# Standard-size digital servo, 45 kg·cm

**Who needs it**
- A consumer brand for radio-control models and hobby robots, which has it made under contract.
- Its customers steer heavy model cars and boats and move robot joints, in mud and water. Weak servos strip and come back.

**What it is**
- A digital servo motor with its output arm and lead.

**Targets**
- 45 kg·cm (4.41 N·m) at stall on 8.4 V, drawing no more than 6 A.
- Holds 6 kg at the arm's outer linkage hole for good, and moves it a third of the time.
- 60° in 0.2 s without load, at 8.4 V.
- Play at the arm no more than 1°.
- Turns without end, so that one mechanism serves positioning and continuous versions.
- Survives a jammed linkage.
- IP67.
- No more than 100 g without the lead.

**Must fit**
- Standard servo bay: body 40 × 20 mm, four M4 screws on 49.5 × 10 mm, output axis 10 mm from the body's middle.
- Room: 31 mm below the mounting face, 24 mm above it with the arm on, and 6 mm beyond the output end for the lead's exit.
- Standard 25-tooth spline (5.9 mm) with an M3 thread, so that other arms fit.
- Linkages: M3 at 20.5 and 24.5 mm from the axis.
- Supply 5 to 8.4 V, pulses of 500 to 2,500 µs, three-way socket at 2.54 mm pitch.

**Service**
- A dealer can change the gears with hand tools.

**Making and cost**
- 15,000 a year.
- Upper-middle price: buyers pay for strength, but they compare.
- The maker is a precision machining shop that also cuts small gears. Tooling money covers a few small moulds, not casting dies. Assembly is by hand.

**Design reasoning**

## What 45 kg·cm does inside a 20 mm body

At the outer hole, stall is 4.41 N·m / 24.5 mm = 180 N. The working load is 6 kg × 9.81 × 0.0245 m = 1.44 N·m, a third of stall. The speed target is 50 rpm at the output. The bay fixes the width and the output axis, so every gear and bearing has to share 20 mm with the walls.

## The largest motor that fits, and its ratio

I take a brushed iron-core motor, 16 mm across and 20 mm long: 18 mN·m and 5 A at stall, 19,500 rpm. It stands upright below the gears, so all axes are parallel. Its 16.2 mm pocket leaves 1.9 mm of flank, but only 0.76 mm at the spigot that enters the bottom case. A 17 mm motor would leave 0.26 mm there.

Lead and bridge leave the motor about 4.7 A, or 17 mN·m. At an assumed efficiency of 0.8, 4.41 N·m needs a ratio of 324. I use 8:52, 13:48, 9:36 and 12:43, which is 344:1:

- torque: 17 mN·m × 344 × 0.8 = 4.7 N·m
- speed: 19,500 × 6 / 344 = 340° a second, or 60° in 0.18 s

| Choice | Taken | Alternative | Why it loses |
|---|---|---|---|
| Gear stages | four | three of 6.9:1 | the 17.2 mm output wheel would need a 2.5 mm pinion round a 2 mm pin |
| Case | milled aluminium | moulded nylon | the wall beside the output wheel is 0.95 mm, and the bearing seats take over 400 N; nylon is some twenty times less stiff |
| Case | milled aluminium | die-cast | needs dies that the budget excludes, and the seats would still be machined |
| Gear 2 | pinion cut on its own shaft | free on a pin, like gears 1 and 3 | a 2 mm pin would leave 0.5 mm of metal under teeth 0.8 mm deep |
| Feedback | potentiometer on the output | encoder on the motor | it can't see the gears' play, and loses the arm's position when switched off |

## Four meshes folded over each other

Gears 1 and 3 run on one 2 mm centre pin. Gear 2 runs beside it, above the motor, and is a hollow drum over a bridge that covers the motor pinion. The lower output bearing sits inside the output wheel; wholly below the teeth, it would add at least 2.35 mm of height.

At stall the gears carry 0.10, 0.34 and 1.30 N·m. The last mesh transmits 4.41 N·m / 8.6 mm = 513 N, so the output wheel is 4.6 mm wide while wheel 1 needs only 1 mm. All but the motor pinion are stainless 420. Root stress in the last mesh is an estimated 980 MPa, so those teeth are hardened. The pinions have 8 to 13 teeth and are shifted outward by 0.5 or 0.6 module, without which a cutter would undercut them.

Play is 0.08 mm in the first three meshes and 0.06 mm in the last, which counts most at the arm: 0.06 / 8.6 is 0.40°. The other three add 0.23°. The last mesh binds when its centres close by 0.06 / (2 tan 20°) = 0.08 mm; I estimate 0.06 mm for all scatter together. So the pin's hole, the bridge's bush seat and the bearing post are cut in one set-up, and the motor's pilot is reamed, and its place is held to the pin's hole in a zone 0.04 mm across.

## Bearings under the arm's pull

The output turns in a 6 × 13 × 3.5 mm ball bearing in the cover and a 5 × 13 × 4 mm one on the deck's post, 8.85 mm apart between centres. With the linkage at the outer hole and pulling in the worst direction, a stall puts 460 N on the upper and 600 N on the lower. The inner hole raises the pull by 35 N, 8.3 mm above the upper bearing's centre, and so the loads to some 530 and 630 N. The static ratings are 440 and 430 N, which leaves a static safety of 440 / 530 = 0.83 and 430 / 630 = 0.68. Handbooks allow 0.5 for ball bearings that stand or turn slowly and needn't run quietly, so both stay. A ball link on top of the arm adds 24 N to each for every millimetre above the arm's middle, so the lower one falls to 0.5 with the ball some 9 mm up. The working load gives a third of those forces.

## Keeping water out

- Each seam has a silicone cord 0.9 mm high in a 0.7 mm rebate, a squeeze of 22 %.
- The shaft's 6 × 1 mm O-ring has a gap of 0.85 mm, a squeeze of 15 %. The seat's mouth is 8.03 mm, wider than the ring, so the ring isn't cut going in.
- Each case screw has an O-ring under its head.
- The lead passes a rubber grommet trapped in the bottom case. Inside, its cores hang in a slack loop, which a pull doesn't reach. Outside, the grommet's sleeve is only 1 mm long: bent to a 4 mm radius, a 1.3 mm core then reaches 1 + 4 + 0.65 = 5.65 mm, where a 5 mm sleeve would take it to 9.65 mm, 3.65 mm too far. Whether the lead keeps to that radius, and how it stands flexing there, is to be tested.

## Holding, and surviving a jam

At 1.2 A the motor gives 4.32 mN·m, and × 344 that is 1.49 N·m before friction, which helps to hold. The winding then makes 1.2² × 1.68 Ω = 2.4 W, which leaves through the paste round the motor and the case. A shunt lets the controller sum the square of the current and fall back to 1.2 A after about 1.5 s of stall.

## How the pieces are made

| Piece | Material | Process, and what it asks |
|---|---|---|
| Middle case, top cover, bottom case | aluminium 6061-T6, black anodised | milled from bar; rounded pocket corners; pin, bush and bearing seats cut together |
| Horn | aluminium 6061-T6 | milled, broached, cross-drilled, slit |
| Output gear | stainless 420 | metal injection moulded blank with spline and blind flatted socket; turned, hobbed, hardened, ground |
| Wheels 1 to 3 | stainless 420 | turned, broached, hobbed on that hole; 2 and 3 hardened |
| Pinions 1 to 3 | stainless 420 | turned, hobbed over teeth and stub, hardened; the ground stub takes the wheel |
| Motor pinion | brass C360 | turned, reamed, hobbed |
| Bushes (three) | brass C360 | turned, reamed |
| Case gaskets | silicone | moulded |
| Grommet | EPDM | moulded round a side core |
| Control board | FR4 | four-layer board, assembled |

Motor, potentiometer, ball bearings, centre pin, O-rings, screws and the lead's socket are bought.

## Assembly and changing a gear

1. Press a bush into the bridge, slide gear 1 in sideways under it, and push in the centre pin.
2. From below, fit the motor, potentiometer, gasket, board and grommet.
3. From above, fit the lower bearing, gear 2, output gear and gear 3.
4. Lay the upper gasket, and lower the cover with its seal, bearing and bushes.
5. Close the base with four M2 × 30 screws, which reach the cover through the middle case.
6. Clamp on the horn.

For a gear change, the horn and the four screws come off and the cover lifts. The output gear is a slip fit in both bearings. Wheel 1 lies partly under the lower bearing, so to free gear 1 that bearing is drawn off its post and the pin pulled out. For the motor pinion, the motor must come out with it as one spare. So two screws alone hold it, and it lies in a heat-conducting paste that doesn't set, where silicone would glue it in; the paste's cooling is to be tested. Its two wires also need a plug, whose room under the board and 4.7 A at stall are still to be worked out.

## Check against the brief

| Target | Verdict |
|---|---|
| 4.41 N·m at stall | to be tested: the drive's 4.7 N·m rests on an assumed efficiency; the bearings bear it with a static safety of 0.68 if the link pulls at the arm's middle, and 0.5 some 9 mm higher |
| No more than 6 A | met: 5 A |
| 6 kg held for good, moved a third of the time | torque met: 1.49 N·m to hold and up to 4.7 N·m to move, for 1.44 N·m; heating to be tested |
| 60° in 0.2 s | to be tested: 0.18 s before drag; some 12 % of the speed is in hand, which allows 0.118 × 17 = 2.0 mN·m of drag at the motor |
| Play up to 1° | 0.63° from the teeth as cut, 0.92° if the last mesh's centres open by 0.06 mm; to be tested |
| Endless turning | met: no stop |
| Jammed linkage | to be tested with the controller's program |
| IP67 | to be tested |
| 100 g | 82 g estimated; to be weighed |
| Bay, spline, linkage holes | met: body 40 × 20 mm, M4 on 49.5 × 10 mm, axis 10 mm off the middle; 25 teeth on 5.9 mm, with M3; M3 at 20.5 and 24.5 mm |
| Room below and above the mounting face | met: 28.0 mm with screw heads, 20.8 mm with horn |
| Lead's exit | to be tested: 5.65 of 6 mm if the lead keeps to a 4 mm radius; if it doesn't, the sleeve must go |
| Supply, pulses | to be tested |
| Three-way socket | met: 2.54 mm pitch |
| Gear change with hand tools | met for gears 2 and 3 and the output gear; to be tested for gear 1, since the lower bearing is a press fit on its post; missed for the motor pinion, which is pressed on and comes with the motor |
| Price, tooling | not costed: the pieces at 15,000 a year and three moulds (output gear, gasket, grommet) have to be, before release |

These weak spots stay open:

- The flanks of the last two meshes are loaded beyond 2,000 MPa at stall by estimate, so they wear under long heavy use. Their life has to be worked out before release; if it is short, the teeth must be wider, for which 3.2 mm of height is free.
- The 2 mm centre pin takes some 690 N at stall (513 N from the output, 181 N from wheel 3); its bending has to be worked out, then tested.
- Wheel 3 passes the output gear's collar with 0.13 mm to spare, also to be checked at stall; if it rubs, the collar must be slimmer.
- A stall in the worst direction loads the output bearings beyond their static ratings and can dent their tracks, and a jolt adds to that; whether the output still turns freely after a jam is to be tested. If not, the bearings must stand further apart.

The model that follows still has motor wires without a plug. I hold back its release until they are changed, and the teeth's life and the costs are worked out.

design.py (build123d, millimetres) builds the pieces and their assembly, and ends with product, the parts list, where each made piece names the folder of its shop programs. Its other words: bodies: what moves as one, the first standing still; joins: how the copies of a body hold; joints: a tree, each at 0 in the pose drawn; flexible: thin and springy; couples: gears, screws, belts and cables; cables: drawn only; order: each copy with the way it comes from, and how far; show: about six seconds of the product at work; stands: false if it is held, hung or bolted down; mounted: what a wall, door or bench holds; in_place: wound, tied or threaded where it sits; yearly: how many are made in a year; spec: the ratings, loads, sizes and flows of such a product; drives: what moves each axis; tools: tool points with their payload; tolerances: datums, sizes and fits that matter, by piece. Part 1 of 2:

FILE: design.py
"""Digital servo, 45 kg cm, in a milled aluminium case, with its clamping horn and lead."""
import math

from build123d import *


# The servo's own frame: x along the case toward the lead, z up the output axis from the base.
# The three case pieces share that origin, so that a height means the same in all of them.

# Case, outside
LENGTH, WIDTH, CORNER_R = 40, 20, 1.3
SEAM, TAB_Z, TAB_TOP, SHOULDER, TOP = 11, 27.7, 30.8, 38, 40.4
TAB_LENGTH, TAB_R = 54.5, 1.9
MOUNT_PITCH, MOUNT_D, MOUNT_SLOT = (49.5, 10), 4.6, 2.4  # standard servo bay, for M4
CROWN_CUT, CROWN_R, BEVEL = 6, 1.5, 0.5
BOSS_D, BOSS_TOP, BOSS_BLEND = 14.4, 41.5, 0.5
SCREW_AT, RECESS_R, RECESS_DEPTH = (17.8, 7.8), 2.6, 1.3
CORNERS = [(i * SCREW_AT[0], j * SCREW_AT[1]) for i, j in ((1, 1), (-1, 1), (-1, -1), (1, -1))]
MOUNTS = [(i * MOUNT_PITCH[0] / 2, j * MOUNT_PITCH[1] / 2) for i, j in ((1, 1), (-1, 1), (-1, -1), (1, -1))]

# Gear train: module, pinion teeth, wheel teeth, centre distance, the pinion's profile shift, by how many modules its tips are shortened, and the backlash
# The wheel's shift follows from the centres. Pinion and wheel are each thinned by half of the backlash, which leaves room for run-out, hardening and the seats' scatter
STAGES = [(0.3, 8, 52, 9, 0.6, 0.25, 0.08), (0.3, 13, 48, 9.15, 0.6, 0.25, 0.08), (0.4, 9, 36, 9.15, 0.6, 0.2, 0.08), (0.4, 12, 43, 11, 0.5, 0.05, 0.06)]
PRESSURE_ANGLE = 20
TEETH, CENTRES = [stage[1:3] for stage in STAGES], [stage[3] for stage in STAGES]
RATIO = math.prod(large / small for small, large in TEETH)  # 344 : 1
OUTPUT_X = 10
CENTRE_X = OUTPUT_X - CENTRES[3]
MOTOR_X, SECOND_X = CENTRE_X - CENTRES[0], CENTRE_X - CENTRES[1]

# Seams: the radii are those of a centred oval with one end about the output's axis
ROOM_R, SPIGOT_R, RIM_R, SPIGOT_H = 8.9, 8.86, 8.1, 1.2
REBATE_R, REBATE_DEPTH, GASKET_CORD = 9.65, 0.7, (0.55, 0.9, 0.2)  # the cord's width, height and corner radius
LEAD_IN = 0.2

# Threads and their holes
M16, M2, M3 = 1.6, 2, 3
PITCH = {M16: 0.35, M2: 0.4, M3: 0.5}
CLEAR = {M16: 1.8, M2: 2.2, M3: 3.2}
CORE = {M16: 1.25, M2: 1.6, M3: 2.5}
CASE_SCREW_L, MOTOR_SCREW_L, SMALL_SCREW_L, CLAMP_SCREW_L = 30, 5, 4, 6
CASE_THREAD, CASE_DRILLED = 4.3, 5.4
SCREW_RING, SCREW_RING_SEAT = (2, 0.5), (3.2, 0.4)  # O-ring bore and cord; its seat's diameter and depth

# Bottom case
FLOOR, LEDGE, HOLLOW_R, WELL_R, END_WALL = 1, 2.1, 8.8, 7.7, 3

# Lead and grommet
LEAD_Z, CORE_D, CORE_PITCH, LEAD_WEB = 8.5, 1.3, 1.4, 0.5
GROMMET_L, GROMMET_ROOT, GROMMET_TIP, GROMMET_R = 1, (7, 4.1), (6.2, 3.3), 0.5  # a short sleeve, so that the lead can bend within the bay's 6 mm
NOTCH_W, NOTCH_Z, COLLAR_T, COLLAR_LAP, GROMMET_SQUEEZE, LEAD_GRIP = 5.8, 6.9, 1.5, 1.5, 0.25, 0.15
COLLAR_X, LEAD_BEND = LENGTH / 2 - END_WALL - COLLAR_T, 4  # where the lead leaves the collar, and the radius of its slack loop

# Bushes, bearings and the shaft seal
ROOF, ROOF_RELIEF, BUSH_BOSS_R = 36.5, 39.3, 3.4
BUSH_D, BUSH_FLANGE, BUSH_PRESS, BUSH_RUN_OUT = 4, (5, 0.2), 0.025, 0.5
CENTRE_BUSH, SECOND_BUSH = (2.05, 2.4), (2, 1.7)  # bore and length; pressing closes a bore by 0.012, which leaves some 0.03 of play
COVER_BUSHES = [(CENTRE_X, CENTRE_BUSH[1]), (SECOND_X, SECOND_BUSH[1])]
# A stall, with the horn pulling in the worst direction, puts 460 N on the 618/6 (C0 440 N) or 600 N on the 695 (C0 430 N); the working load a third of that
UPPER_BEARING, LOWER_BEARING = (6, 13, 3.5, 0.8), (5, 13, 4, 1.3)  # bore, outside, width, a ring's face
UPPER_SEAT, LOWER_SEAT = UPPER_BEARING[1] - 0.006, LOWER_BEARING[0] + 0.004  # each held to JS7 about this size: near M7 in the cover, and k6 on the post
JOURNAL_D, GEAR_SEAT = UPPER_BEARING[0] - 0.005, LOWER_BEARING[1] + 0.005  # g5 and H6 on the output gear, which lifts out by hand
RELIEF, END_FLOAT = 0.15, 0.1
SHAFT_RING, SEAL_SEAT, SHAFT_HOLE = (6, 1), (7.7, 1.15), 6.3
SEAL_LEAD_IN, SEAL_LEAD_ANGLE = 0.45, 20  # to ISO 3601-2: the mouth is wider than the free ring, and tumbling rounds its edges
SEAL_MOUTH = SEAL_SEAT[0] + 2 * SEAL_LEAD_IN * math.tan(math.radians(SEAL_LEAD_ANGLE))

# Middle case
CEILING, DECK, WEB = 22.5, 25.8, 1
PAD_D, PAD_TOP = 5, 26
BRIDGE_D, WINDOW_TOP, WINDOW_GAP = 6.8, 30.1, 0.2
BRIDGE_TOP = WINDOW_TOP + SECOND_BUSH[1]
POST_D, POST_FLAT, POST_BORE = 6.6, 2.8, 2.6
BOARD_SCREWS, BOARD_THREAD, BOARD_DRILLED = [(-2, 6.6), (-2, -6.6)], 3.8, 4.8
POCKET_R, ROOF_POCKET_R = 3.2, 2.2

# Centre pin, for gears 1 and 3: a push fit, captive between the floors of its holes, so that it comes out when a gear is changed
# Its length is held to 0/-0.2, so that the cover never stands on it
PIN_D, PIN_L, PIN_Z, PIN_PLAY = 2, 16, 23.3, 0.02  # hardening in vacuum grows a pinion's reamed bore by 0.002
PIN_REAMED, PIN_DRILLED, REAM_STOCK = PIN_Z + 0.15, PIN_Z - 0.35, 0.1  # the pin's chamfer stops where the reaming ends

# Pinion 2 is cut on its shaft, which runs in a bush on each side of the teeth, so that gear 2 cannot cock
SHAFT_D, SHAFT_L = SECOND_BUSH[0] - 0.04, SECOND_BUSH[1] + BUSH_FLANGE[1]

# Compound gears: a pinion's teeth are ground down to the pitch circle to form the stub that its wheel is pressed on
# Only the stub's tips are tight, and centre the wheel; its flanks have play, which retaining compound fills
STUB_PRESS, STUB_PLAY = 0.012, 0.005
RUN_OUT = 0.02  # of a wheel's teeth to its broached hole
END_PLAY, THRUST, FACE_GAP = 0.05, 0.1, 0.25
WHEEL_W = {1: 1, 2: 1.3, 3: 2.25}
PINION_W = {1: 1.75, 2: 2.6, 3: 4.95}
THRUST_COLLAR = (3.4, 0.15)  # diameter and height: pinion 1 carries gear 3 on it, and its teeth end clear below the output gear's
DRUM_D, DRUM_BORE, DRUM_H, DRUM_ROOF = 9.6, 7.4, 6.25, 1.5
STUB_L = {1: WHEEL_W[1] + THRUST, 2: DRUM_ROOF + THRUST, 3: WHEEL_W[3] + THRUST}
PINION_Z = {1: PAD_TOP + END_PLAY, 2: BRIDGE_TOP + BUSH_FLANGE[1] + END_PLAY}
PINION_Z[3] = PINION_Z[1] + STUB_L[1] + PINION_W[1] + END_PLAY
WHEEL_Z = {1: PINION_Z[1] + THRUST, 2: PINION_Z[2] + STUB_L[2] - DRUM_H, 3: PINION_Z[3] + PINION_W[3]}

# Output gear: a skirt under its teeth holds the lower bearing
OUTPUT_Z, TEETH_Z, OUTPUT_W = WHEEL_Z[1] + WHEEL_W[1] + FACE_GAP, PINION_Z[3] + THRUST, PINION_W[3] - THRUST - FACE_GAP
SKIRT_D, COLLAR_D, COLLAR_R, COLLAR_TOP = 15, 6.7, 0.2, ROOF - END_FLOAT
# The cover's wall is relieved round its teeth, and the middle case's rim is faced down under them, so that they run clear when it leans under load
TIP_ROOM, END_ROOM = 0.25, 0.3

# The standard 25T servo spline, a V serration, with its M3 thread
SPLINE_TEETH, SPLINE_D, SPLINE_ROOT_D, SPLINE_LAND, SPLINE_Z, SPLINE_TOP = 25, 5.9, 5.3, 0.1, 41.7, 46.4
SPLINE_THREAD, SPLINE_DRILLED, SPLINE_SINK, SPLINE_END_D = 6, 7, 3.6, 5.2

# The potentiometer's flatted shaft slips into a D socket in the output gear; the two legs of its slit end spring against the flat and the back with some 4 N, and so it has no lash
KEY_DEPTH, KEY_PLAY, KEY_SPRING, KEY_LEAD_IN = 3.4, 0.05, 0.03, 0.4

# Motor and potentiometer
MOTOR_D, MOTOR_L, MOTOR_BOSS, MOTOR_SHAFT_D, MOTOR_SCREW_Y, MOTOR_PLAY = 16, 20, (5, 2), 1, 5.2, 0.2
MOTOR_TAG_Y, MOTOR_TAG = 4.5, (1.4, 0.3, 1)
MOTOR_PINION_Z, MOTOR_PINION_W = 25.3, 2.2
MOTOR_PRESS, MOTOR_PRESS_BAND = 0.015, 0.004  # the pinion drives by its press alone, so its bore is held close enough to grip the thinnest h6 shaft
POT_BODY, POT_EAR_T, POT_SCREW_Y, POT_BUSH = (10.5, 9, 4.5), 1, 6.2, (4, 1.5)
POT_SHAFT_D, POT_FLAT, POT_SLIT, POT_SHAFT_TOP = 2.4, 0.6, (0.5, 7), 34.6
POT_TAG_X, POT_TAG_PITCH, POT_TAG = 3, 2, (0.3, 1, 1.5)
POT_PILOT = (POT_BUSH[0] + 0.05, POT_BUSH[1] + 0.2)
# The motor's pilot sets the first mesh: it is reamed H7 to a slip fit on the boss, and its place is held to the centre pin's hole
MOTOR_PILOT, PILOT_RUN_OUT, PILOT_POSITION = (MOTOR_BOSS[0] + 0.01, MOTOR_BOSS[1]), 0.5, 0.04
PILOT_MILLED = (MOTOR_BOSS[0] - REAM_STOCK, MOTOR_PILOT[1] + PILOT_RUN_OUT)
MOTOR_SCREWS = [(MOTOR_X, j * MOTOR_SCREW_Y) for j in (1, -1)]
POT_SCREWS = [(OUTPUT_X, j * POT_SCREW_Y) for j in (1, -1)]

# Control board
BOARD_T, BOARD_R, BOARD_FROM, BOARD_GAP, BOARD_NOTCH = 0.8, 8.5, -4, 0.5, (1.5, 5.4)  # the lead dips through the notch
BOARD_Z, BOARD_TO = SEAM - SPIGOT_H - BOARD_T, COLLAR_X - BOARD_GAP
LEAD_DIP = math.acos((LEAD_BEND + BOARD_Z - LEAD_Z) / (2 * LEAD_BEND))  # the lead bends down so far, and then up into its holes
LEAD_PADS = [(round(COLLAR_X - LEAD_BEND * (1 + 2 * math.sin(LEAD_DIP)), 1), j * 2) for j in (-1, 0, 1)]  # ground, supply, signal
MOTOR_PADS = [(2.5, j * 2.2) for j in (-1, 1)]
POT_PADS = [(0.3, j * 1.6) for j in (-1, 0, 1)]
WIRE_HOLE, FINE_HOLE = 0.9, 0.6

# Horn: its origin is on the axis, in the hub's underside
HORN_Z, HORN_ANGLE = 42.9, -6.5
HUB_R, HUB_H, ARM_W, ARM_T, BLEND_R, HORN_EDGE = 7.2, 5.6, 7.2, 3.9, 10, 0.3
HORN_HOLES, HOLE_SINK, TIP_PAD_W = (20.5, 24.5), 3.5, 5.6
DISH_D, DISH_DEPTH, SLIT_W, RELIEF_X, RELIEF_D = 8.6, 1.2, 0.9, 9, 3
CLAMP_X, CLAMP_Z, CLAMP_SEAT, NICHE_W, NICHE_TOP, NICHE_R = 5, 1.9, 2.5, 5.6, 4, 1.1
SOCKET_DEPTH, SOCKET_PLAY, SOCKET_MOUTH = SPLINE_TOP - HORN_Z, 0.025, 6.2  # on the standard 25T servo spline

# Socket on the lead, JR pattern with three ways at 2.54 mm, and the twist tie
PLUG, PLUG_PITCH, PLUG_CAVITY, CONTACT_L = (14, 7.9, 2.7), 2.54, 1.7, 10
TIE_LOOP, TIE_T, TIE_W = (7.6, 5.4), 0.6, 1.7

UP = (Align.CENTER, Align.CENTER, Align.MIN)
DOWN = (Align.CENTER, Align.CENTER, Align.MAX)


def level(z):
    return Plane.XY.offset(z)


def polar(r, angle):
    return r * math.cos(angle), r * math.sin(angle)


def at_height(shape, z):
    return shape.edges().filter_by_position(Axis.Z, z - 0.001, z + 0.001)


def rim_of(shape, z, d, x=0):
    """The round edges of diameter d about (x, 0) at height z."""
    return [e for e in at_height(shape, z).filter_by(GeomType.CIRCLE) if abs(e.radius - d / 2) < 0.001 and abs(e.arc_center.X - x) < 0.001]


def outer_edges(shape, z):
    return max(shape.faces().filter_by(Plane.XY).filter_by_position(Axis.Z, z - 0.001, z + 0.001), key=lambda f: f.bounding_box().diagonal).outer_wire().edges()


# ---- Outlines

def body_outline():
    with BuildSketch() as outline:
        RectangleRounded(LENGTH, WIDTH, CORNER_R)
    return outline.sketch


def oval(r):
    with BuildSketch() as outline:
        SlotCenterToCenter(2 * OUTPUT_X, 2 * r)
    return outline.sketch


def tab_outline():
    with BuildSketch() as outline:
        RectangleRounded(TAB_LENGTH, WIDTH, TAB_R)
    return outline.sketch


def corner_recesses():
    with BuildSketch() as outline:
        with Locations(*[(x + math.copysign(RECESS_R / 2, x), y + math.copysign(RECESS_R / 2, y)) for x, y in CORNERS]):
            RectangleRounded(3 * RECESS_R, 3 * RECESS_R, RECESS_R)
    return outline.sketch


def crown_outline():
    with BuildSketch() as outline:
        Rectangle(LENGTH, WIDTH)
        chamfer(outline.vertices(), CROWN_CUT)
        fillet(outline.vertices(), CROWN_R)
    return outline.sketch


def bottom_room(r):
    """The bottom case's hollow, with a flat end for the grommet's collar."""
    with BuildSketch() as outline:
        add(oval(r))
        with Locations((LENGTH / 2 - END_WALL, 0)):
            Rectangle(LENGTH, WIDTH, align=(Align.MIN, Align.CENTER), mode=Mode.SUBTRACT)
        fillet(outline.vertices().group_by(Axis.X)[-1], POCKET_R)
    return outline.sketch


def sensor_room():
    """The middle case's pocket for the potentiometer and the board's parts."""
    web = MOTOR_X + (MOTOR_D + MOTOR_PLAY) / 2 + WEB
    with BuildSketch() as outline:
        add(oval(RIM_R))
        with Locations((web, 0)):
            Rectangle(LENGTH, WIDTH, align=(Align.MAX, Align.CENTER), mode=Mode.SUBTRACT)
        fillet(outline.vertices().group_by(Axis.X)[0], POCKET_R)
    return outline.sketch


def roof_pockets():
    """What the cover's roof can spare beside the bearing and the two bushes."""
    with BuildSketch() as outline:
        add(oval(ROOM_R))
        with Locations((CENTRE_X + BUSH_BOSS_R, 0)):
            Rectangle(LENGTH, WIDTH, align=(Align.MIN, Align.CENTER), mode=Mode.SUBTRACT)
        with Locations((SECOND_X + LENGTH / 2, 0)):
            SlotCenterToCenter(LENGTH, 2 * BUSH_BOSS_R, mode=Mode.SUBTRACT)
        fillet(outline.vertices().group_by(Axis.X)[-1], ROOF_POCKET_R)
    return outline.sketch


def post_foot():
    """The lower bearing's shoulder, with a flat that wheel 1 passes."""
    with BuildSketch() as outline:
        with Locations((OUTPUT_X, 0)):
            Circle(POST_D / 2)
        with Locations((OUTPUT_X - POST_FLAT, 0)):
            Rectangle(POST_D, POST_D, align=(Align.MAX, Align.CENTER), mode=Mode.SUBTRACT)
    return outline.sketch


def horn_outline():
    blend_x = math.sqrt((HUB_R + BLEND_R) ** 2 - (ARM_W / 2 + BLEND_R) ** 2)
    joint = polar(HUB_R, math.atan2(ARM_W / 2 + BLEND_R, blend_x))
    with BuildSketch() as outline:
        with BuildLine():
            RadiusArc((-HUB_R, 0), joint, HUB_R)
            RadiusArc(joint, (blend_x, ARM_W / 2), -BLEND_R)
            Line((blend_x, ARM_W / 2), (HORN_HOLES[1], ARM_W / 2))
            RadiusArc((HORN_HOLES[1], ARM_W / 2), (HORN_HOLES[1] + ARM_W / 2, 0), ARM_W / 2)
            mirror(about=Plane.XZ)
        make_face()
    return outline.sketch


def pad_outline():
    with BuildSketch() as outline:
        with Locations((sum(HORN_HOLES) / 2, 0)):
            SlotCenterToCenter(HORN_HOLES[1] - HORN_HOLES[0], TIP_PAD_W)
    return outline.sketch


def niches():
    """Room for the clamp screws' heads, one on each side of the slit."""
    with BuildSketch() as outline:
        with Locations(*[(i * CLAMP_X, -i * (CLAMP_SEAT + HUB_R / 2)) for i in (1, -1)]):
            RectangleRounded(NICHE_W, HUB_R, NICHE_R)
    return outline.sketch


def lead_passage():
    """The flat lead's three cores and the webs between them, less what the grommet grips them by."""
    with BuildSketch(Plane.YZ) as outline:
        with GridLocations(CORE_PITCH, 0, 3, 1):
            Circle((CORE_D - LEAD_GRIP) / 2)
        Rectangle(2 * CORE_PITCH, LEAD_WEB - LEAD_GRIP)
    return outline.sketch


def involute(angle):
    return math.tan(angle) - angle


def tip_radius(module, count, shift, topped, thinned):
    return module * (count / 2 + 1 + shift - topped)


def root_radius(module, count, shift, topped, thinned):
    return module * (count / 2 - 1.25 + shift)


def pinion_of(n):
    """Module, teeth, shift, tip shortening and tooth thinning of gear n's pinion; 0 is the motor's."""
    module, count, _, _, shift, topped, backlash = STAGES[n]
    return module, count, shift, topped, backlash / 2


def wheel_of(n):
    """The same of gear n's wheel; 4 is the output's."""
    module, small, count, centres, shift, _, backlash = STAGES[n - 1]
    alpha, mean = math.radians(PRESSURE_ANGLE), (small + count) / 2
    working = math.acos(module * mean * math.cos(alpha) / centres)
    return module, count, round(mean * (involute(working) - involute(alpha)) / math.tan(alpha) - shift, 3), 0, backlash / 2


def flank(gear, tip=None, grow=0):
    """(radius, half the tooth's angle) from root to tip of an involute tooth, its root and flanks grown by so much."""
    module, count, shift, _, thinned = gear
    alpha, pitch = math.radians(PRESSURE_ANGLE), module * count / 2
    base, root, tip = pitch * math.cos(alpha), root_radius(*gear) + grow, tip or tip_radius(*gear)
    half = (module * (math.pi / 2 + 2 * shift * math.tan(alpha)) - thinned + 2 * grow) / (2 * pitch) + involute(alpha)
    start = max(base, root)
    radii = ([root] if root < base - 0.02 else []) + [start, (start + tip) / 2, tip]
    return [(r, half - involute(math.acos(min(base / r, 1)))) for r in radii]


def toothed(gear, tip=None, grow=0):
    """A gear's outline, with a tooth on +x."""
    side, count = flank(gear, tip, grow), gear[1]
    rise, fall = ([polar(r, way * a) for r, a in side] for way in (-1, 1))
    with BuildLine() as tooth:
        for points in (rise, fall):
            ThreePointArc(*points[-3:])
            if len(points) > 3:
                Line(*points[:2])
        ThreePointArc(rise[-1], (side[-1][0], 0), fall[-1])
        Line(fall[0], polar(side[0][0], 2 * math.pi / count - side[0][1]))
    with BuildSketch() as outline:
        add(Face(Wire([edge.rotate(Axis.Z, k * 360 / count) for k in range(count) for edge in tooth.edges()])))
    return outline.sketch


def all_round(side, count):
    """The corners of so many teeth, from one flank's (radius, half angle)."""
    return [polar(r, 2 * math.pi * k / count + way * a) for k in range(count) for way in (-1, 1) for r, a in side[::-way]]


def stub_radius(n):
    module, count, *_ = pinion_of(n)
    return module * count / 2


def seat_radius(n):
    return stub_radius(n) - STUB_PRESS / 2


def stub_hole(n):
    """The broached hole for pinion n's stub, with round seats for its broad tips."""
    return toothed(pinion_of(n), seat_radius(n), STUB_PLAY)


def serration(grow=0):
    """The corners of the spline, so much further out."""
    root, tip = SPLINE_ROOT_D / 2 + grow, SPLINE_D / 2 + grow
    return all_round([(root, math.pi / SPLINE_TEETH - SPLINE_LAND / SPLINE_ROOT_D), (tip, SPLINE_LAND / SPLINE_D)], SPLINE_TEETH)


def spline_outline(grow=0):
    with BuildSketch() as outline:
        Polygon(*serration(grow), align=None)
    return outline.sketch


def key_outline(play=0, flat=POT_FLAT):
    """The potentiometer's flatted shaft, with so much play round it."""
    with BuildSketch() as outline:
        Circle(POT_SHAFT_D / 2 + play)
        with Locations((flat, 0)):
            Rectangle(POT_SHAFT_D, 2 * POT_SHAFT_D, align=(Align.MIN, Align.CENTER), mode=Mode.SUBTRACT)
    return outline.sketch


def key_socket():
    """The room for that shaft, from its funnel at z = 0 upward: loose at the sides, and set off so that it bends both legs alike."""
    off = KEY_PLAY + KEY_SPRING
    flat = POT_FLAT - KEY_SPRING - off
    with BuildPart() as socket:
        loft([key_outline(KEY_PLAY + KEY_LEAD_IN, flat + KEY_LEAD_IN), level(KEY_LEAD_IN) * key_outline(KEY_PLAY, flat)], ruled=True)
        extrude(key_outline(KEY_PLAY, flat), KEY_DEPTH, dir=(0, 0, 1))
    return Pos(off, 0, 0) * socket.part


def drilled(d, thread, depth):
    """A blind tapped hole that runs from z = 0 toward -z and ends flat."""
    with BuildPart() as hole:
        Cylinder(d / 2, thread, align=DOWN)
        Cylinder(CORE[d] / 2, depth, align=DOWN)
    return hole.part


# ---- Case

def make_bottom_case():
    with BuildPart() as case:
        extrude(body_outline(), SEAM)
        chamfer(at_height(case, 0), BEVEL)
        extrude(corner_recesses(), RECESS_DEPTH, mode=Mode.SUBTRACT)
        for outline, floor in ((oval(REBATE_R), SEAM - REBATE_DEPTH), (oval(ROOM_R), SEAM - SPIGOT_H - 0.1), (bottom_room(HOLLOW_R), LEDGE), (bottom_room(WELL_R), FLOOR)):
            extrude(level(floor) * outline, SEAM, dir=(0, 0, 1), mode=Mode.SUBTRACT)
        with Locations((LENGTH / 2, 0, NOTCH_Z)):
            Box(2 * END_WALL + 1, NOTCH_W, SEAM, align=UP, mode=Mode.SUBTRACT)
        with Locations(*CORNERS):
            Cylinder(CLEAR[M2] / 2, SEAM, align=UP, mode=Mode.SUBTRACT)
            Cylinder(SCREW_RING_SEAT[0] / 2, RECESS_DEPTH + SCREW_RING_SEAT[1], align=UP, mode=Mode.SUBTRACT)
    return case.part


WINDOW_X = CENTRE_X - tip_radius(*wheel_of(1)) - WINDOW_GAP
POST_TOP = OUTPUT_Z + LOWER_BEARING[2] - 0.1
WHEEL_ROOM_D, WHEEL_ROOM_Z, WHEEL_ROOM_H = 2 * (tip_radius(*wheel_of(4)) + TIP_ROOM), TEETH_Z - END_ROOM, OUTPUT_W + 2 * END_ROOM


def make_middle_case():
    low, high = SEAM - SPIGOT_H, TAB_Z + SPIGOT_H
    with BuildPart() as case:
        extrude(level(SEAM) * body_outline(), TAB_Z - SEAM)
        extrude(level(low) * oval(SPIGOT_R), high - low)
        chamfer(at_height(case, low) + at_height(case, high), LEAD_IN)
        extrude(level(DECK) * oval(RIM_R), high - DECK, mode=Mode.SUBTRACT)
        with Locations((OUTPUT_X, 0, WHEEL_ROOM_Z)):
            Cylinder(WHEEL_ROOM_D / 2, WHEEL_ROOM_H, align=UP, mode=Mode.SUBTRACT)
        # On the deck: the bridge over the motor pinion, the centre pin's pad, and the lower bearing's post
        for x, d, top in ((SECOND_X, BRIDGE_D, BRIDGE_TOP), (CENTRE_X, PAD_D, PAD_TOP), (OUTPUT_X, LOWER_SEAT, POST_TOP)):
            with Locations((x, 0, DECK)):
                Cylinder(d / 2, top - DECK, align=UP)
        extrude(level(DECK) * post_foot(), OUTPUT_Z - DECK, dir=(0, 0, 1))
        chamfer(rim_of(case, POST_TOP, LOWER_SEAT, OUTPUT_X) + rim_of(case, BRIDGE_TOP, BRIDGE_D, SECOND_X), LEAD_IN)
        with Locations((WINDOW_X, 0, PAD_TOP)):
            Box(BRIDGE_D / 2, BRIDGE_D, WINDOW_TOP - PAD_TOP, align=(Align.MIN, Align.CENTER, Align.MIN), mode=Mode.SUBTRACT)
        for x, d, z in ((CENTRE_X, PIN_D, PIN_REAMED), (CENTRE_X, PIN_D - REAM_STOCK, PIN_DRILLED), (SECOND_X, BUSH_D, CEILING)):
            with Locations((x, 0, z)):
                Cylinder(d / 2, BRIDGE_TOP - z, align=UP, mode=Mode.SUBTRACT)
        chamfer(rim_of(case, PAD_TOP, PIN_D, CENTRE_X) + rim_of(case, BRIDGE_TOP, BUSH_D, SECOND_X), LEAD_IN)
        # From below: the motor's pocket and the sensor's
        extrude(level(low) * sensor_room(), CEILING - low, mode=Mode.SUBTRACT)
        for x, d, top in ((MOTOR_X, MOTOR_D + MOTOR_PLAY, CEILING), *((MOTOR_X, size, CEILING + depth) for size, depth in (MOTOR_PILOT, PILOT_MILLED)),
                          (OUTPUT_X, POT_PILOT[0], CEILING + POT_PILOT[1]), (OUTPUT_X, POST_BORE, POST_TOP)):
            with Locations((x, 0, low)):
                Cylinder(d / 2, top - low, align=UP, mode=Mode.SUBTRACT)
        chamfer(rim_of(case, CEILING, MOTOR_PILOT[0], MOTOR_X), LEAD_IN)
        for places, d in ((MOTOR_SCREWS, CLEAR[M16]), (POT_SCREWS, M16), (CORNERS, CLEAR[M2])):
            with Locations(*places):
                Cylinder(d / 2, TAB_Z, align=UP, mode=Mode.SUBTRACT)
        hole = drilled(M16, BOARD_THREAD, BOARD_DRILLED)
        with Locations(*[Location((x, y, low), (180, 0, 0)) for x, y in BOARD_SCREWS]):
            add(hole, mode=Mode.SUBTRACT)
    return case.part


BEARING_TOP = ROOF + UPPER_BEARING[2]


def make_top_cover():
    with BuildPart() as cover:
        extrude(level(TAB_Z) * body_outline(), SHOULDER - TAB_Z)
        extrude(level(SHOULDER) * crown_outline(), TOP - SHOULDER, dir=(0, 0, 1))
        chamfer(at_height(cover, TOP), BEVEL)
        with Locations((OUTPUT_X, 0, TOP)):
            Cylinder(BOSS_D / 2, BOSS_TOP - TOP, align=UP)
        chamfer(at_height(cover, BOSS_TOP), BEVEL)
        fillet(rim_of(cover, TOP, BOSS_D, OUTPUT_X), BOSS_BLEND)
        with BuildSketch(level(TAB_Z)):
            add(tab_outline())
            with Locations(*MOUNTS):
                Circle(MOUNT_D / 2, mode=Mode.SUBTRACT)
            with GridLocations(TAB_LENGTH, MOUNT_PITCH[1], 2, 2):
                Rectangle(MOUNT_D, MOUNT_SLOT, mode=Mode.SUBTRACT)
        extrude(amount=TAB_TOP - TAB_Z)
        for outline, roof in ((oval(REBATE_R), TAB_Z + REBATE_DEPTH), (oval(ROOM_R), ROOF), (roof_pockets(), ROOF_RELIEF)):
            extrude(level(TAB_Z) * outline, roof - TAB_Z, dir=(0, 0, 1), mode=Mode.SUBTRACT)
        with Locations((OUTPUT_X, 0, WHEEL_ROOM_Z)):
            Cylinder(WHEEL_ROOM_D / 2, WHEEL_ROOM_H, align=UP, mode=Mode.SUBTRACT)
        for x, d, top in ((OUTPUT_X, UPPER_SEAT, BEARING_TOP), (OUTPUT_X, UPPER_BEARING[1] - 2 * UPPER_BEARING[3], BEARING_TOP + RELIEF),
                          (OUTPUT_X, SEAL_SEAT[0], BEARING_TOP + SEAL_SEAT[1]), (OUTPUT_X, SHAFT_HOLE, BOSS_TOP),
                          *((x, BUSH_D, ROOF + length + BUSH_RUN_OUT) for x, length in COVER_BUSHES)):
            with Locations((x, 0, ROOF)):
                Cylinder(d / 2, top - ROOF, align=UP, mode=Mode.SUBTRACT)
        with Locations((OUTPUT_X, 0, BEARING_TOP + RELIEF)):
            Cone(SEAL_MOUTH / 2, SEAL_SEAT[0] / 2, SEAL_LEAD_IN, align=UP, mode=Mode.SUBTRACT)
        chamfer(rim_of(cover, ROOF, UPPER_SEAT, OUTPUT_X) + rim_of(cover, ROOF, BUSH_D, CENTRE_X) + rim_of(cover, ROOF, BUSH_D, SECOND_X), LEAD_IN)
        hole = drilled(M2, CASE_THREAD, CASE_DRILLED)
        with Locations(*[Location((x, y, TAB_Z), (180, 0, 0)) for x, y in CORNERS]):
            add(hole, mode=Mode.SUBTRACT)
    return cover.part


def make_case_gasket():
    with BuildPart() as gasket:
        path = oval(SPIGOT_R + GASKET_CORD[0] / 2).wire()
        with BuildSketch(Plane(path @ 0, x_dir=(path % 0).cross(Vector(0, 0, 1)), z_dir=path % 0)):
            RectangleRounded(*GASKET_CORD)
        sweep(path=path)
    return gasket.part


def make_grommet():
    """Its origin is where the middle core leaves the end face."""
    neck_low, neck_w = NOTCH_Z - GROMMET_SQUEEZE - LEAD_Z, NOTCH_W + 2 * GROMMET_SQUEEZE
    with BuildPart() as grommet:
        with Locations((0, 0, neck_low)):
            Box(END_WALL, neck_w, SEAM - LEAD_Z - neck_low, align=(Align.MAX, Align.CENTER, Align.MIN))
        with Locations((-END_WALL, 0, SEAM - LEAD_Z)):
            Box(COLLAR_T, NOTCH_W + 2 * COLLAR_LAP, SEAM - NOTCH_Z + COLLAR_LAP, align=(Align.MAX, Align.CENTER, Align.MAX))
        # The neck's top continues the bottom case's rebate, and the collar's top hooks behind the middle case's spigot
        for r, floor in ((REBATE_R, SEAM - REBATE_DEPTH), (SPIGOT_R, SEAM - SPIGOT_H)):
            with BuildSketch(level(floor - LEAD_Z)):
                with Locations((OUTPUT_X - LENGTH / 2, 0)):
                    Circle(r)
                    Circle(RIM_R, mode=Mode.SUBTRACT)
            extrude(amount=SPIGOT_H, mode=Mode.SUBTRACT)
        for x, size in ((0, GROMMET_ROOT), (GROMMET_L, GROMMET_TIP)):
            with BuildSketch(Plane.YZ.offset(x)):
                RectangleRounded(*size, GROMMET_R)
        loft()
        extrude(lead_passage(), END_WALL + COLLAR_T + GROMMET_L, both=True, mode=Mode.SUBTRACT)
    return grommet.part


# ---- Gear train

def make_motor_pinion():
    with BuildPart() as pinion:
        extrude(toothed(pinion_of(0)), MOTOR_PINION_W, dir=(0, 0, 1))
        Hole((MOTOR_SHAFT_D - MOTOR_PRESS) / 2)
    return pinion.part


def stubbed_pinion(n):
    """Pinions 1 and 2 stand on their stubs; pinion 3 carries its wheel on top."""
    length, stub, outside = PINION_W[n] + STUB_L[n], stub_radius(n), tip_radius(*pinion_of(n)) + 1
    end, inward = (length, -1) if n == 3 else (0, 1)
    with BuildPart() as pinion:
        extrude(toothed(pinion_of(n)), length, dir=(0, 0, 1))
        with BuildSketch(Plane.XZ):
            Polygon((stub - LEAD_IN / 2, end), (outside, end), (outside, end + inward * STUB_L[n]), (stub, end + inward * STUB_L[n]), (stub, end + inward * LEAD_IN), align=None)
        revolve(axis=Axis.Z, mode=Mode.SUBTRACT)
        if n == 1:
            with BuildSketch(level(length)):
                Circle(outside)
                Circle(THRUST_COLLAR[0] / 2, mode=Mode.SUBTRACT)
            extrude(amount=-THRUST_COLLAR[1], mode=Mode.SUBTRACT)
        if n == 2:
            with Locations((0, 0, -SHAFT_L)):
                Cylinder(SHAFT_D / 2, length + 2 * SHAFT_L, align=UP)
            chamfer(at_height(pinion, -SHAFT_L) + at_height(pinion, length + SHAFT_L), LEAD_IN)
        else:
            Hole((PIN_D + PIN_PLAY) / 2)
    return pinion.part


def make_pinion_1():
    return stubbed_pinion(1)


def make_pinion_2():
    return stubbed_pinion(2)


def make_pinion_3():
    return stubbed_pinion(3)


def disc_wheel(n):
    with BuildPart() as wheel:
        extrude(toothed(wheel_of(n)), WHEEL_W[n], dir=(0, 0, 1))
        extrude(stub_hole(n), WHEEL_W[n], dir=(0, 0, 1), mode=Mode.SUBTRACT)
    return wheel.part


def make_wheel_1():
    return disc_wheel(1)


def make_wheel_2():
    with BuildPart() as wheel:
        extrude(toothed(wheel_of(2)), WHEEL_W[2], dir=(0, 0, 1))
        Cylinder(DRUM_D / 2, DRUM_H, align=UP)
        chamfer(at_height(wheel, DRUM_H), LEAD_IN)
        Cylinder(DRUM_BORE / 2, DRUM_H - DRUM_ROOF, align=UP, mode=Mode.SUBTRACT)
        extrude(stub_hole(2), DRUM_H, dir=(0, 0, 1), mode=Mode.SUBTRACT)
    return wheel.part


def make_wheel_3():
    return disc_wheel(3)


OUTPUT_H = SPLINE_TOP - OUTPUT_Z
KEY_Z = LOWER_BEARING[2] + RELIEF


def make_output_gear():
    wheel_z = TEETH_Z - OUTPUT_Z
    with BuildPart() as gear:
        extrude(level(SPLINE_Z - OUTPUT_Z) * spline_outline(), SPLINE_TOP - SPLINE_Z, dir=(0, 0, 1))
        with Locations((0, 0, OUTPUT_H)):
            Cone(SPLINE_END_D / 2 + OUTPUT_H, SPLINE_END_D / 2, OUTPUT_H, align=DOWN, mode=Mode.INTERSECT)
        extrude(level(wheel_z) * toothed(wheel_of(4)), OUTPUT_W, dir=(0, 0, 1))
        Cylinder(SKIRT_D / 2, wheel_z, align=UP)
        Cylinder(COLLAR_D / 2, COLLAR_TOP - OUTPUT_Z, align=UP)
        fillet(rim_of(gear, wheel_z + OUTPUT_W, COLLAR_D), COLLAR_R)
        Cylinder(JOURNAL_D / 2, SPLINE_Z - OUTPUT_Z, align=UP)
        # From below: the lower bearing's seat and the potentiometer's socket
        Cylinder(GEAR_SEAT / 2, LOWER_BEARING[2], align=UP, mode=Mode.SUBTRACT)
        Cylinder(LOWER_BEARING[1] / 2 - LOWER_BEARING[3], KEY_Z, align=UP, mode=Mode.SUBTRACT)
        chamfer(rim_of(gear, 0, GEAR_SEAT), LEAD_IN)
        add(level(KEY_Z) * key_socket(), mode=Mode.SUBTRACT)
        hole = drilled(M3, SPLINE_THREAD, SPLINE_DRILLED)
        with Locations((0, 0, OUTPUT_H)):
            add(hole, mode=Mode.SUBTRACT)
            Cone(0, SPLINE_SINK / 2, SPLINE_SINK / 2, align=DOWN, mode=Mode.SUBTRACT)
    return gear.part


def flanged_bush(bore, length):
    with BuildPart() as bush:
        Cylinder((BUSH_D + BUSH_PRESS) / 2, length, align=UP)
        chamfer(at_height(bush, length), LEAD_IN)
        Cylinder(BUSH_FLANGE[0] / 2, BUSH_FLANGE[1], align=DOWN)
        Hole(bore / 2)
        chamfer(rim_of(bush, -BUSH_FLANGE[1], bore), LEAD_IN)
    return bush.part


def make_centre_bush():
    return flanged_bush(*CENTRE_BUSH)


def make_second_bush():
    return flanged_bush(*SECOND_BUSH)


def make_control_board():
    with BuildPart() as board:
        with BuildSketch() as outline:
            add(oval(BOARD_R))
            with Locations(((BOARD_FROM + BOARD_TO) / 2, 0)):
                Rectangle(BOARD_TO - BOARD_FROM, WIDTH, mode=Mode.INTERSECT)
            with Locations((MOTOR_X, 0)):
                Circle(MOTOR_D / 2 + BOARD_GAP, mode=Mode.SUBTRACT)
            with Locations((BOARD_TO, 0)):
                RectangleRounded(2 * BOARD_NOTCH[0], BOARD_NOTCH[1], 1, mode=Mode.SUBTRACT)
            with Locations(*BOARD_SCREWS):
                Circle(CLEAR[M16] / 2, mode=Mode.SUBTRACT)
        extrude(amount=BOARD_T)
    return board.part


# ---- Horn

def make_horn():
    arm_z = HUB_H - ARM_T
    with BuildPart() as horn:
        extrude(level(arm_z) * horn_outline(), ARM_T, dir=(0, 0, 1))
        chamfer(at_height(horn, HUB_H), HORN_EDGE)
        Cylinder(HUB_R, arm_z, align=UP)
        extrude(pad_outline(), arm_z)
        chamfer(at_height(horn, 0), HORN_EDGE)
        extrude(spline_outline(SOCKET_PLAY), SOCKET_DEPTH, dir=(0, 0, 1), mode=Mode.SUBTRACT)
        Cone(SOCKET_MOUTH / 2, 0, SOCKET_MOUTH / 2, align=UP, mode=Mode.SUBTRACT)
        with Locations((0, 0, HUB_H)):
            CounterBoreHole(CLEAR[M3] / 2, DISH_D / 2, DISH_DEPTH)
        chamfer(rim_of(horn, HUB_H, DISH_D), LEAD_IN)
        with Locations(*[Location((x, 0, 0), (180, 0, 0)) for x in HORN_HOLES]):
            CounterSinkHole(M3 / 2, HOLE_SINK / 2, counter_sink_angle=90)
        with Locations((RELIEF_X, 0, HUB_H)):
            Hole(RELIEF_D / 2)
            Box(RELIEF_X + HUB_R, SLIT_W, HUB_H, align=(Align.MAX, Align.CENTER, Align.MAX), mode=Mode.SUBTRACT)
        # Two clamp screws cross the slit from opposite sides, each with its head in a niche
        extrude(niches(), NICHE_TOP, mode=Mode.SUBTRACT)
        with Locations(*[Location((i * CLAMP_X, 0, CLAMP_Z), (i * 90, 0, 0)) for i in (1, -1)]):
            Cylinder(CLEAR[M2] / 2, HUB_R, align=UP, mode=Mode.SUBTRACT)
            Cylinder(M2 / 2, HUB_R, align=DOWN, mode=Mode.SUBTRACT)
    return horn.part


# ---- Bought parts

def pan_screw(d, length, head_d, head_h):
    with BuildPart() as screw:
        Cylinder(head_d / 2, head_h, align=UP)
        fillet(at_height(screw, head_h), 0.62 * head_h)
        Cylinder(d / 2, length, align=DOWN)
        chamfer(at_height(screw, -length), 0.12 * d)
        with BuildSketch(Plane.XZ):
            Polygon((-0.55 * d, head_h), (-0.15 * d, 0.3 * head_h), (0.15 * d, 0.3 * head_h), (0.55 * d, head_h), align=None)
        wing = extrude(amount=0.11 * d, both=True, mode=Mode.SUBTRACT)
        add(wing, rotation=(0, 0, 90), mode=Mode.SUBTRACT)
    return screw.part


def make_case_screw():
    return pan_screw(M2, CASE_SCREW_L, 4, 1.6)


def make_motor_screw():
    return pan_screw(M16, MOTOR_SCREW_L, 3.2, 1.3)


def make_small_screw():
    return pan_screw(M16, SMALL_SCREW_L, 3.2, 1.3)


def make_clamp_screw():
    with BuildPart() as screw:
        Cylinder(1.9, M2, align=UP)
        Cylinder(M2 / 2, CLAMP_SCREW_L, align=DOWN)
        chamfer(at_height(screw, M2) + at_height(screw, -CLAMP_SCREW_L), 0.22)
        with BuildSketch(level(M2)):
            RegularPolygon(0.75, 6, major_radius=False)
        extrude(amount=-1.1, mode=Mode.SUBTRACT)
    return screw.part


def o_ring(bore, cord):
    with BuildPart() as ring:
        Torus((bore + cord) / 2, cord / 2)
    return ring.part


def make_shaft_seal():
    return o_ring(*SHAFT_RING)


def make_screw_seal():
    return o_ring(*SCREW_RING)


def make_centre_pin():
    with BuildPart() as pin:
        Cylinder(PIN_D / 2, PIN_L, align=UP)
        chamfer(pin.edges().filter_by(GeomType.CIRCLE), LEAD_IN)
    return pin.part


def bearing_ring(size, outer):
    bore, outside, width, wall = size
    with BuildPart() as ring:
        Cylinder(outside / 2 if outer else bore / 2 + wall, width, align=UP)
        Hole(bore / 2 + wall + 0.03 if outer else bore / 2)
        chamfer([e for z in (0, width) for e in rim_of(ring, z, outside if outer else bore)], 0.1)
        if outer:
            with Locations((0, 0, 0), (0, 0, width)):
                Cylinder(outside / 2 - wall, 0.3, mode=Mode.SUBTRACT)
    return ring.part


def make_upper_bearing_outer():
    return bearing_ring(UPPER_BEARING, True)


def make_upper_bearing_inner():
    return bearing_ring(UPPER_BEARING, False)


def make_lower_bearing_outer():
    return bearing_ring(LOWER_BEARING, True)


def make_lower_bearing_inner():
    return bearing_ring(LOWER_BEARING, False)


def make_motor():
    with BuildPart() as motor:
        Cylinder(MOTOR_D / 2, MOTOR_L, align=DOWN)
        fillet(at_height(motor, 0), 0.7)
        Cylinder(MOTOR_BOSS[0] / 2, MOTOR_BOSS[1], align=UP)
        chamfer(at_height(motor, MOTOR_BOSS[1]) + at_height(motor, -MOTOR_L), 0.3)
        with Locations((0, 0, -MOTOR_L)):
            Cylinder(MOTOR_BOSS[0] / 2, 0.8, align=DOWN)  # rear bearing
            with GridLocations(0, 2 * MOTOR_TAG_Y, 1, 2):
                Box(*MOTOR_TAG, align=DOWN)
        with GridLocations(0, 2 * MOTOR_SCREW_Y, 1, 2):
            Hole(M16 / 2, 2.5)
        Hole(MOTOR_SHAFT_D / 2 + 0.02, MOTOR_L - 1)
    return motor.part


def make_motor_shaft():
    with BuildPart() as shaft:
        Cylinder(MOTOR_SHAFT_D / 2, MOTOR_L - 1.1, align=DOWN)
        Cylinder(MOTOR_SHAFT_D / 2, MOTOR_PINION_Z + MOTOR_PINION_W - CEILING, align=UP)
        chamfer(shaft.edges().sort_by(Axis.Z)[-1], 0.15)
    return shaft.part


def make_potentiometer():
    with BuildPart() as pot:
        Box(*POT_BODY, align=DOWN)
        fillet(pot.edges().filter_by(Axis.Z), 1.5)
        with BuildSketch():
            SlotCenterToCenter(2 * POT_SCREW_Y, 3.4, rotation=90)
            with GridLocations(0, 2 * POT_SCREW_Y, 1, 2):
                Circle(CLEAR[M16] / 2, mode=Mode.SUBTRACT)
        extrude(amount=-POT_EAR_T)
        Cylinder(POT_BUSH[0] / 2, POT_BUSH[1], align=UP)
        chamfer(at_height(pot, POT_BUSH[1]), 0.3)
        Hole(POT_SHAFT_D / 2 + 0.02, POT_BODY[2] - 1)
        with Locations(*[(POT_TAG_X, k * POT_TAG_PITCH, -POT_BODY[2]) for k in (-1, 0, 1)]):
            Box(*POT_TAG, align=DOWN)
    return pot.part


def make_potentiometer_shaft():
    with BuildPart() as shaft:
        Cylinder(POT_SHAFT_D / 2, POT_BODY[2] - 1.1, align=DOWN)
        Cylinder(POT_SHAFT_D / 2, POT_SHAFT_TOP - CEILING - POT_SLIT[1] - 1, align=UP)
        extrude(key_outline(), POT_SHAFT_TOP - CEILING, dir=(0, 0, 1))
        chamfer(at_height(shaft, POT_SHAFT_TOP - CEILING), LEAD_IN)
        with Locations((0, 0, POT_SHAFT_TOP - CEILING)):
            Box(POT_SLIT[0], 2 * POT_SHAFT_D, POT_SLIT[1], align=(Align.MAX, Align.CENTER, Align.MAX), mode=Mode.SUBTRACT)
    return shaft.part


def make_plug():
    """The wires enter at x = 0, the pins at the far end; the latches lie on the +z side."""
    length, width, thick = PLUG
    with BuildPart() as plug:
        Box(length, width, thick, align=(Align.MIN, Align.CENTER, Align.CENTER))
        with BuildSketch(Plane.YZ.offset(4.5)):  # the keying chamfers
            with GridLocations(width, 0, 2, 1):
                with Locations((0, -thick / 2)):
                    Rectangle(0.7, 0.7, rotation=45)
        extrude(amount=length, mode=Mode.SUBTRACT)
        with GridLocations(0, PLUG_PITCH, 1, 3):
            Box(length - 1, PLUG_CAVITY, PLUG_CAVITY, align=(Align.MIN, Align.CENTER, Align.CENTER), mode=Mode.SUBTRACT)
            Box(length, 1.1, 1.1, align=(Align.MIN, Align.CENTER, Align.CENTER), mode=Mode.SUBTRACT)
        with BuildSketch(level(PLUG_CAVITY / 2)):
            with GridLocations(0, PLUG_PITCH, 1, 3):
                with Locations((7.6, 0)):
                    Rectangle(4.6, PLUG_CAVITY)
                with Locations((6.7, 0)):
                    Rectangle(3, 1.1, mode=Mode.SUBTRACT)
        extrude(amount=thick, mode=Mode.SUBTRACT)
    return plug.part


def make_contact():
    with BuildPart() as contact:
        Box(CONTACT_L, PLUG_CAVITY, PLUG_CAVITY, align=(Align.MIN, Align.CENTER, Align.CENTER))
        with Locations((CONTACT_L, 0, 0)):
            Box(CONTACT_L - 3, 0.64, 0.64, align=(Align.MAX, Align.CENTER, Align.CENTER), mode=Mode.SUBTRACT)
    return contact.part


def make_twist_tie():
    """Two turns about z, and the twisted ends on the -y side."""
    with BuildPart() as tie:
        with BuildSketch(level(-TIE_W)):
            RectangleRounded(TIE_LOOP[0] + 2 * TIE_T, TIE_LOOP[1] + 2 * TIE_T, 2 + TIE_T)
            RectangleRounded(*TIE_LOOP, 2, mode=Mode.SUBTRACT)
        extrude(amount=TIE_W + 0.05)
        chamfer(outer_edges(tie, -TIE_W) + outer_edges(tie, 0.05), 0.3)
        mirror(about=Plane.XY)
        with Locations(Location((0, -TIE_LOOP[1] / 2 - TIE_T / 2, 0), (90, 0, 0))):
            Cone(1, 0.6, 2.5, align=UP)
    return tie.part


# ---- Where everything stands

LIE = Location((0, 0, WIDTH / 2), (-90, 0, 0))


def place(x=0, y=0, z=0, turn=0, tip=0):
    return LIE * Pos(x, y, z) * Rot(tip, 0, 0) * Rot(0, 0, turn)


def point(x, y, z):
    return [round(v, 3) for v in (LIE * Pos(x, y, z)).position]


def way(x, y, z):
    return [round(v, 3) for v in Vector(x, z, -y).normalized()]

def meshed(wheel_angle, stage, toward):
    """The angle of a stage's pinion that lies in the direction toward from its wheel."""
    small, large = TEETH[stage]
    return (toward + 180 + (180 - (wheel_angle - toward) * large) / small) % (360 / small)


TURN = {4: HORN_ANGLE}
for n, toward in ((3, 180), (2, 180), (1, 0), (0, 180)):
    TURN[n] = meshed(TURN[n + 1], n, toward)
GEAR_X = {1: CENTRE_X, 2: SECOND_X, 3: CENTRE_X}
HORN = place(OUTPUT_X, 0, HORN_Z, HORN_ANGLE)
PLUG_AT = Plane((46.2, 20.5, 8.8), x_dir=(-0.65, -0.72, 0.21), z_dir=Vector(-0.65, -0.72, 0.21).cross(Vector(0.21, -0.42, -0.82)))
TIE_AT = Plane((50.2, 35.5, 10.6), x_dir=(1, 0, 0), z_dir=(0, -1, 0))

# The lead's middle core, from the grommet twice round the coil to the socket
COIL = [(27.5, 8.4, 10.3), (31.5, 7.8, 11), (36, 7.3, 11.6), (40.3, 7.8, 11.3), (44, 10.5, 10.7), (48.2, 16, 10.6), (51.2, 23, 10.6), (52, 29, 10.6), (52.4, 35.5, 10.6),
        (52.8, 40, 11), (54.4, 45.3, 11.7), (54.5, 52.3, 12.6), (52, 57.4, 13.4), (47.8, 60.4, 14), (43.2, 60.6, 14.2), (40, 57.8, 14.2), (39.6, 53.6, 13.8), (41.5, 49.4, 12.9),
        (44.6, 44.4, 11.6), (47.2, 39.5, 10.8), (48, 35.5, 10.6), (46.6, 29.5, 9.4), (44.3, 25.8, 7.6), (40.3, 24, 5.8), (35.3, 21.4, 4.3), (31, 19.4, 3.4), (26, 18, 3),
        (22.4, 15.8, 2.8), (21.4, 12, 2.8), (23.6, 8.9, 2.8), (27.6, 8.3, 2.8), (31.8, 8.9, 2.8), (36, 9.8, 2.8), (40.6, 11.7, 2.8), (45.3, 15.5, 3), (48.5, 20.4, 4), (50.3, 25.4, 6.6), (50.7, 30.6, 9.5), (50.9, 35.5, 10.6),
        (51.3, 40, 11), (52.9, 45.5, 11.7), (53, 52, 12.6), (50.9, 56.4, 13.4), (47.4, 58.9, 14), (43.8, 59.1, 14.2), (41.5, 57.1, 14.2), (41.2, 53.9, 13.8), (42.9, 50, 12.9),
        (45.9, 45.2, 11.6), (48.7, 39.9, 10.8), (49.5, 35.5, 10.6), (49.3, 30, 9.8), (48.7, 25, 8.8)]


def run(points, first, last):
    """A cable on the case through these points, with its directions at the two ends."""
    spots = [Vector(p) for p in points]
    ways = [Vector(first), *((b - a).normalized() + (c - b).normalized() for a, b, c in zip(spots, spots[1:], spots[2:])), Vector(last)]
    return [["case", [round(v, 2) for v in p], [round(v, 3) for v in w.normalized()]] for p, w in zip(spots, ways)]


def bend(x, z, r, *angles):
    """Points (x, z) on an arc about (x, z), at angles in radians from +x toward +z."""
    return [(x + u, z + v) for u, v in (polar(r, a) for a in angles)]


def lead_core(k):
    """Core -1 is ground, 0 supply, 1 signal. From its hole in the board it hangs in a slack loop, which a pull on the lead doesn't reach."""
    (pad_x, pad_y), up = LEAD_PADS[k + 1], math.pi / 2
    loop = bend(pad_x + LEAD_BEND, BOARD_Z, LEAD_BEND, 2 * up, 2.5 * up, 3 * up, 3 * up + LEAD_DIP) + bend(COLLAR_X, LEAD_Z - LEAD_BEND, LEAD_BEND, up + LEAD_DIP / 2, up)
    spread = [pad_y + (k * CORE_PITCH - pad_y) * min(n / 3, 1) for n in range(len(loop))]
    inside = [*(point(x, y, z) for (x, z), y in zip(loop, spread)), *(point(x, k * CORE_PITCH, LEAD_Z) for x in (LENGTH / 2 - END_WALL, LENGTH / 2, LENGTH / 2 + GROMMET_L))]
    outside = [(x, y, z - k * CORE_PITCH) for x, y, z in COIL]
    entry = [PLUG_AT.from_local_coords((x, k * PLUG_PITCH, 0)) for x in (0, PLUG[0] - 1 - CONTACT_L)]
    return run(inside + outside + entry, way(0, 0, -1), PLUG_AT.x_dir)


def motor_wire(k):
    (x, y), low, r = MOTOR_PADS[k], (FLOOR + CEILING - MOTOR_L) / 2, 3.2
    side = math.copysign(MOTOR_TAG_Y, y)
    turn = [point(u, y, z) for u, z in bend(x - r, low + r, r, 0, -math.pi / 4, -math.pi / 2)]
    return run([point(x, y, BOARD_Z), *turn, point(x - 2 * r, (y + side) / 2, low), point(MOTOR_X + MOTOR_TAG[0] / 2, side, low)], way(0, 0, -1), way(-1, 0, 0))


def pot_wire(k):
    """It runs to its tag in a loop, so that the board can be lifted out for soldering."""
    (x, y), side, tag_z, r = POT_PADS[k], (k - 1) * POT_TAG_PITCH, CEILING - POT_BODY[2] - POT_TAG[2] + 0.4, 2.2
    tag_x, up = OUTPUT_X + POT_TAG_X + POT_TAG[0] / 2, math.pi / 2
    rise = [point(u, y, z) for u, z in bend(x + r, tag_z - 3 * r, r, 2 * up, 1.5 * up, up)]
    back = [point(u, side, z) for u, z in bend(tag_x + 1.5, tag_z - r, r, -up, -up / 2, 0, up / 2, up)]
    return run([point(x, y, BOARD_Z + BOARD_T), *rise, *back, point(tag_x, side, tag_z)], way(0, 0, 1), way(-1, 0, 0))


if __name__ == "__main__":
    case_screw, motor_screw, small_screw, clamp_screw = make_case_screw(), make_motor_screw(), make_small_screw(), make_clamp_screw()
    gasket, screw_seal, second_bush, contact = make_case_gasket(), make_screw_seal(), make_second_bush(), make_contact()
    assembly = Compound(children=[
        place() * make_middle_case(),  # Middle case-1
        place() * make_top_cover(),  # Top cover-1
        place() * make_bottom_case(),  # Bottom case-1
        *[place(z=z) * gasket for z in (SEAM - REBATE_DEPTH / 2, TAB_Z + REBATE_DEPTH / 2)],  # Case gasket
        *[place(x, y, RECESS_DEPTH, 20, 180) * case_screw for x, y in CORNERS],  # Case screw
        *[place(x, y, RECESS_DEPTH + SCREW_RING_SEAT[1] / 2) * screw_seal for x, y in CORNERS],  # Screw seal
        place(LENGTH / 2, 0, LEAD_Z) * make_grommet(),  # Grommet-1
        place(MOTOR_X, 0, CEILING) * make_motor(),  # Motor-1
        place(MOTOR_X, 0, CEILING) * make_motor_shaft(),  # Motor shaft-1
        place(MOTOR_X, 0, MOTOR_PINION_Z, TURN[0]) * make_motor_pinion(),  # Motor pinion-1
        *[place(x, y, DECK) * motor_screw for x, y in MOTOR_SCREWS],  # Motor screw
        place(CENTRE_X, 0, PIN_Z) * make_centre_pin(),  # Centre pin-1
        place(CENTRE_X, 0, ROOF) * make_centre_bush(),  # Centre bush-1
        place(SECOND_X, 0, ROOF) * second_bush,  # Second bush-1
        place(SECOND_X, 0, BRIDGE_TOP, tip=180) * second_bush,  # Second bush-2
        place(GEAR_X[1], 0, WHEEL_Z[1], TURN[1]) * make_wheel_1(),  # Wheel 1-1
        place(GEAR_X[1], 0, PINION_Z[1], TURN[1]) * make_pinion_1(),  # Pinion 1-1
        place(GEAR_X[2], 0, WHEEL_Z[2], TURN[2]) * make_wheel_2(),  # Wheel 2-1
        place(GEAR_X[2], 0, PINION_Z[2], TURN[2]) * make_pinion_2(),  # Pinion 2-1
        place(GEAR_X[3], 0, WHEEL_Z[3], TURN[3]) * make_wheel_3(),  # Wheel 3-1
        place(GEAR_X[3], 0, PINION_Z[3], TURN[3]) * make_pinion_3(),  # Pinion 3-1
        place(OUTPUT_X, 0, OUTPUT_Z, HORN_ANGLE) * make_output_gear(),  # Output gear-1
        place(OUTPUT_X, 0, OUTPUT_Z) * make_lower_bearing_inner(),  # Lower bearing inner ring-1
        place(OUTPUT_X, 0, OUTPUT_Z) * make_lower_bearing_outer(),  # Lower bearing outer ring-1
        place(OUTPUT_X, 0, ROOF) * make_upper_bearing_inner(),  # Upper bearing inner ring-1
        place(OUTPUT_X, 0, ROOF) * make_upper_bearing_outer(),  # Upper bearing outer ring-1
        place(OUTPUT_X, 0, BEARING_TOP + SEAL_SEAT[1] - SHAFT_RING[1] / 2) * make_shaft_seal(),  # Shaft seal-1
        place(OUTPUT_X, 0, CEILING) * make_potentiometer(),  # Potentiometer-1
        place(OUTPUT_X, 0, CEILING, HORN_ANGLE) * make_potentiometer_shaft(),  # Potentiometer shaft-1
        place(z=BOARD_Z) * make_control_board(),  # Control board-1
        *[place(x, y, CEILING - POT_EAR_T, tip=180) * small_screw for x, y in POT_SCREWS],  # Small screw
        *[place(x, y, BOARD_Z, tip=180) * small_screw for x, y in BOARD_SCREWS],  # Small screw
        HORN * make_horn(),  # Horn-1
        *[HORN * Location((i * CLAMP_X, -i * CLAMP_SEAT, CLAMP_Z), (i * 90, 0, 0)) * clamp_screw for i in (1, -1)],  # Clamp screw
        PLUG_AT.location * make_plug(),  # Plug-1
        *[PLUG_AT.location * Pos(PLUG[0] - 1 - CONTACT_L, k * PLUG_PITCH, 0) * contact for k in (-1, 0, 1)],  # Contact
        TIE_AT.location * make_twist_tie(),  # Twist tie-1
    ])

ABOVE, BELOW = way(0, 0, 1), way(0, 0, -1)
MOTOR = "brushed DC motor 1620, three-pole iron core, 8.4 V, 19500 rpm, 18 mN m and 5 A at stall"
POT = "servo potentiometer 5k linear, endless, flatted and slit shaft 2.4"
UPPER, LOWER = "ball bearing 618/6, open, greased, 6 x 13 x 3.5", "BEARING 695"  # the upper one lies behind the shaft's O-ring; the lower has rubber seals
SOCKET = "servo socket JR, 3 ways at 2.54 mm, with crimp contacts"
CASE = {"material": "aluminium 6061-T6", "finish": "black anodised"}
GEAR = {"material": "stainless steel 420", "finish": "stainless steel"}
MOTOR_RPM, STALL_AMPS, VOLTS, STALL_TORQUE = 19500, 5, 8.4, 4.41


def copies(name, *numbers):
    return [f"{name}-{k}" for k in numbers]


def hinge(name, body, x, z):
    return {"name": name, "type": "hinge", "on": "case", "moves": body, "at": point(x, 0, z), "axis": ABOVE}


def put(names, side, travel):
    return {"put": names if isinstance(names, list) else [names], "from": side, "travel": travel}


def compound(n):
    return {"group": f"gear {n}", "steps": [{"put": [f"Wheel {n}-1"]}, put(f"Pinion {n}-1", BELOW if n == 3 else ABOVE, 8)]}


product = {
    "name": "Digital servo, 45 kg cm",
    "yearly": 15000,
    "pieces": {
        "Middle case": {"folder": "middle_case", **CASE},
        "Top cover": {"folder": "top_cover", **CASE},
        "Bottom case": {"folder": "bottom_case", **CASE},
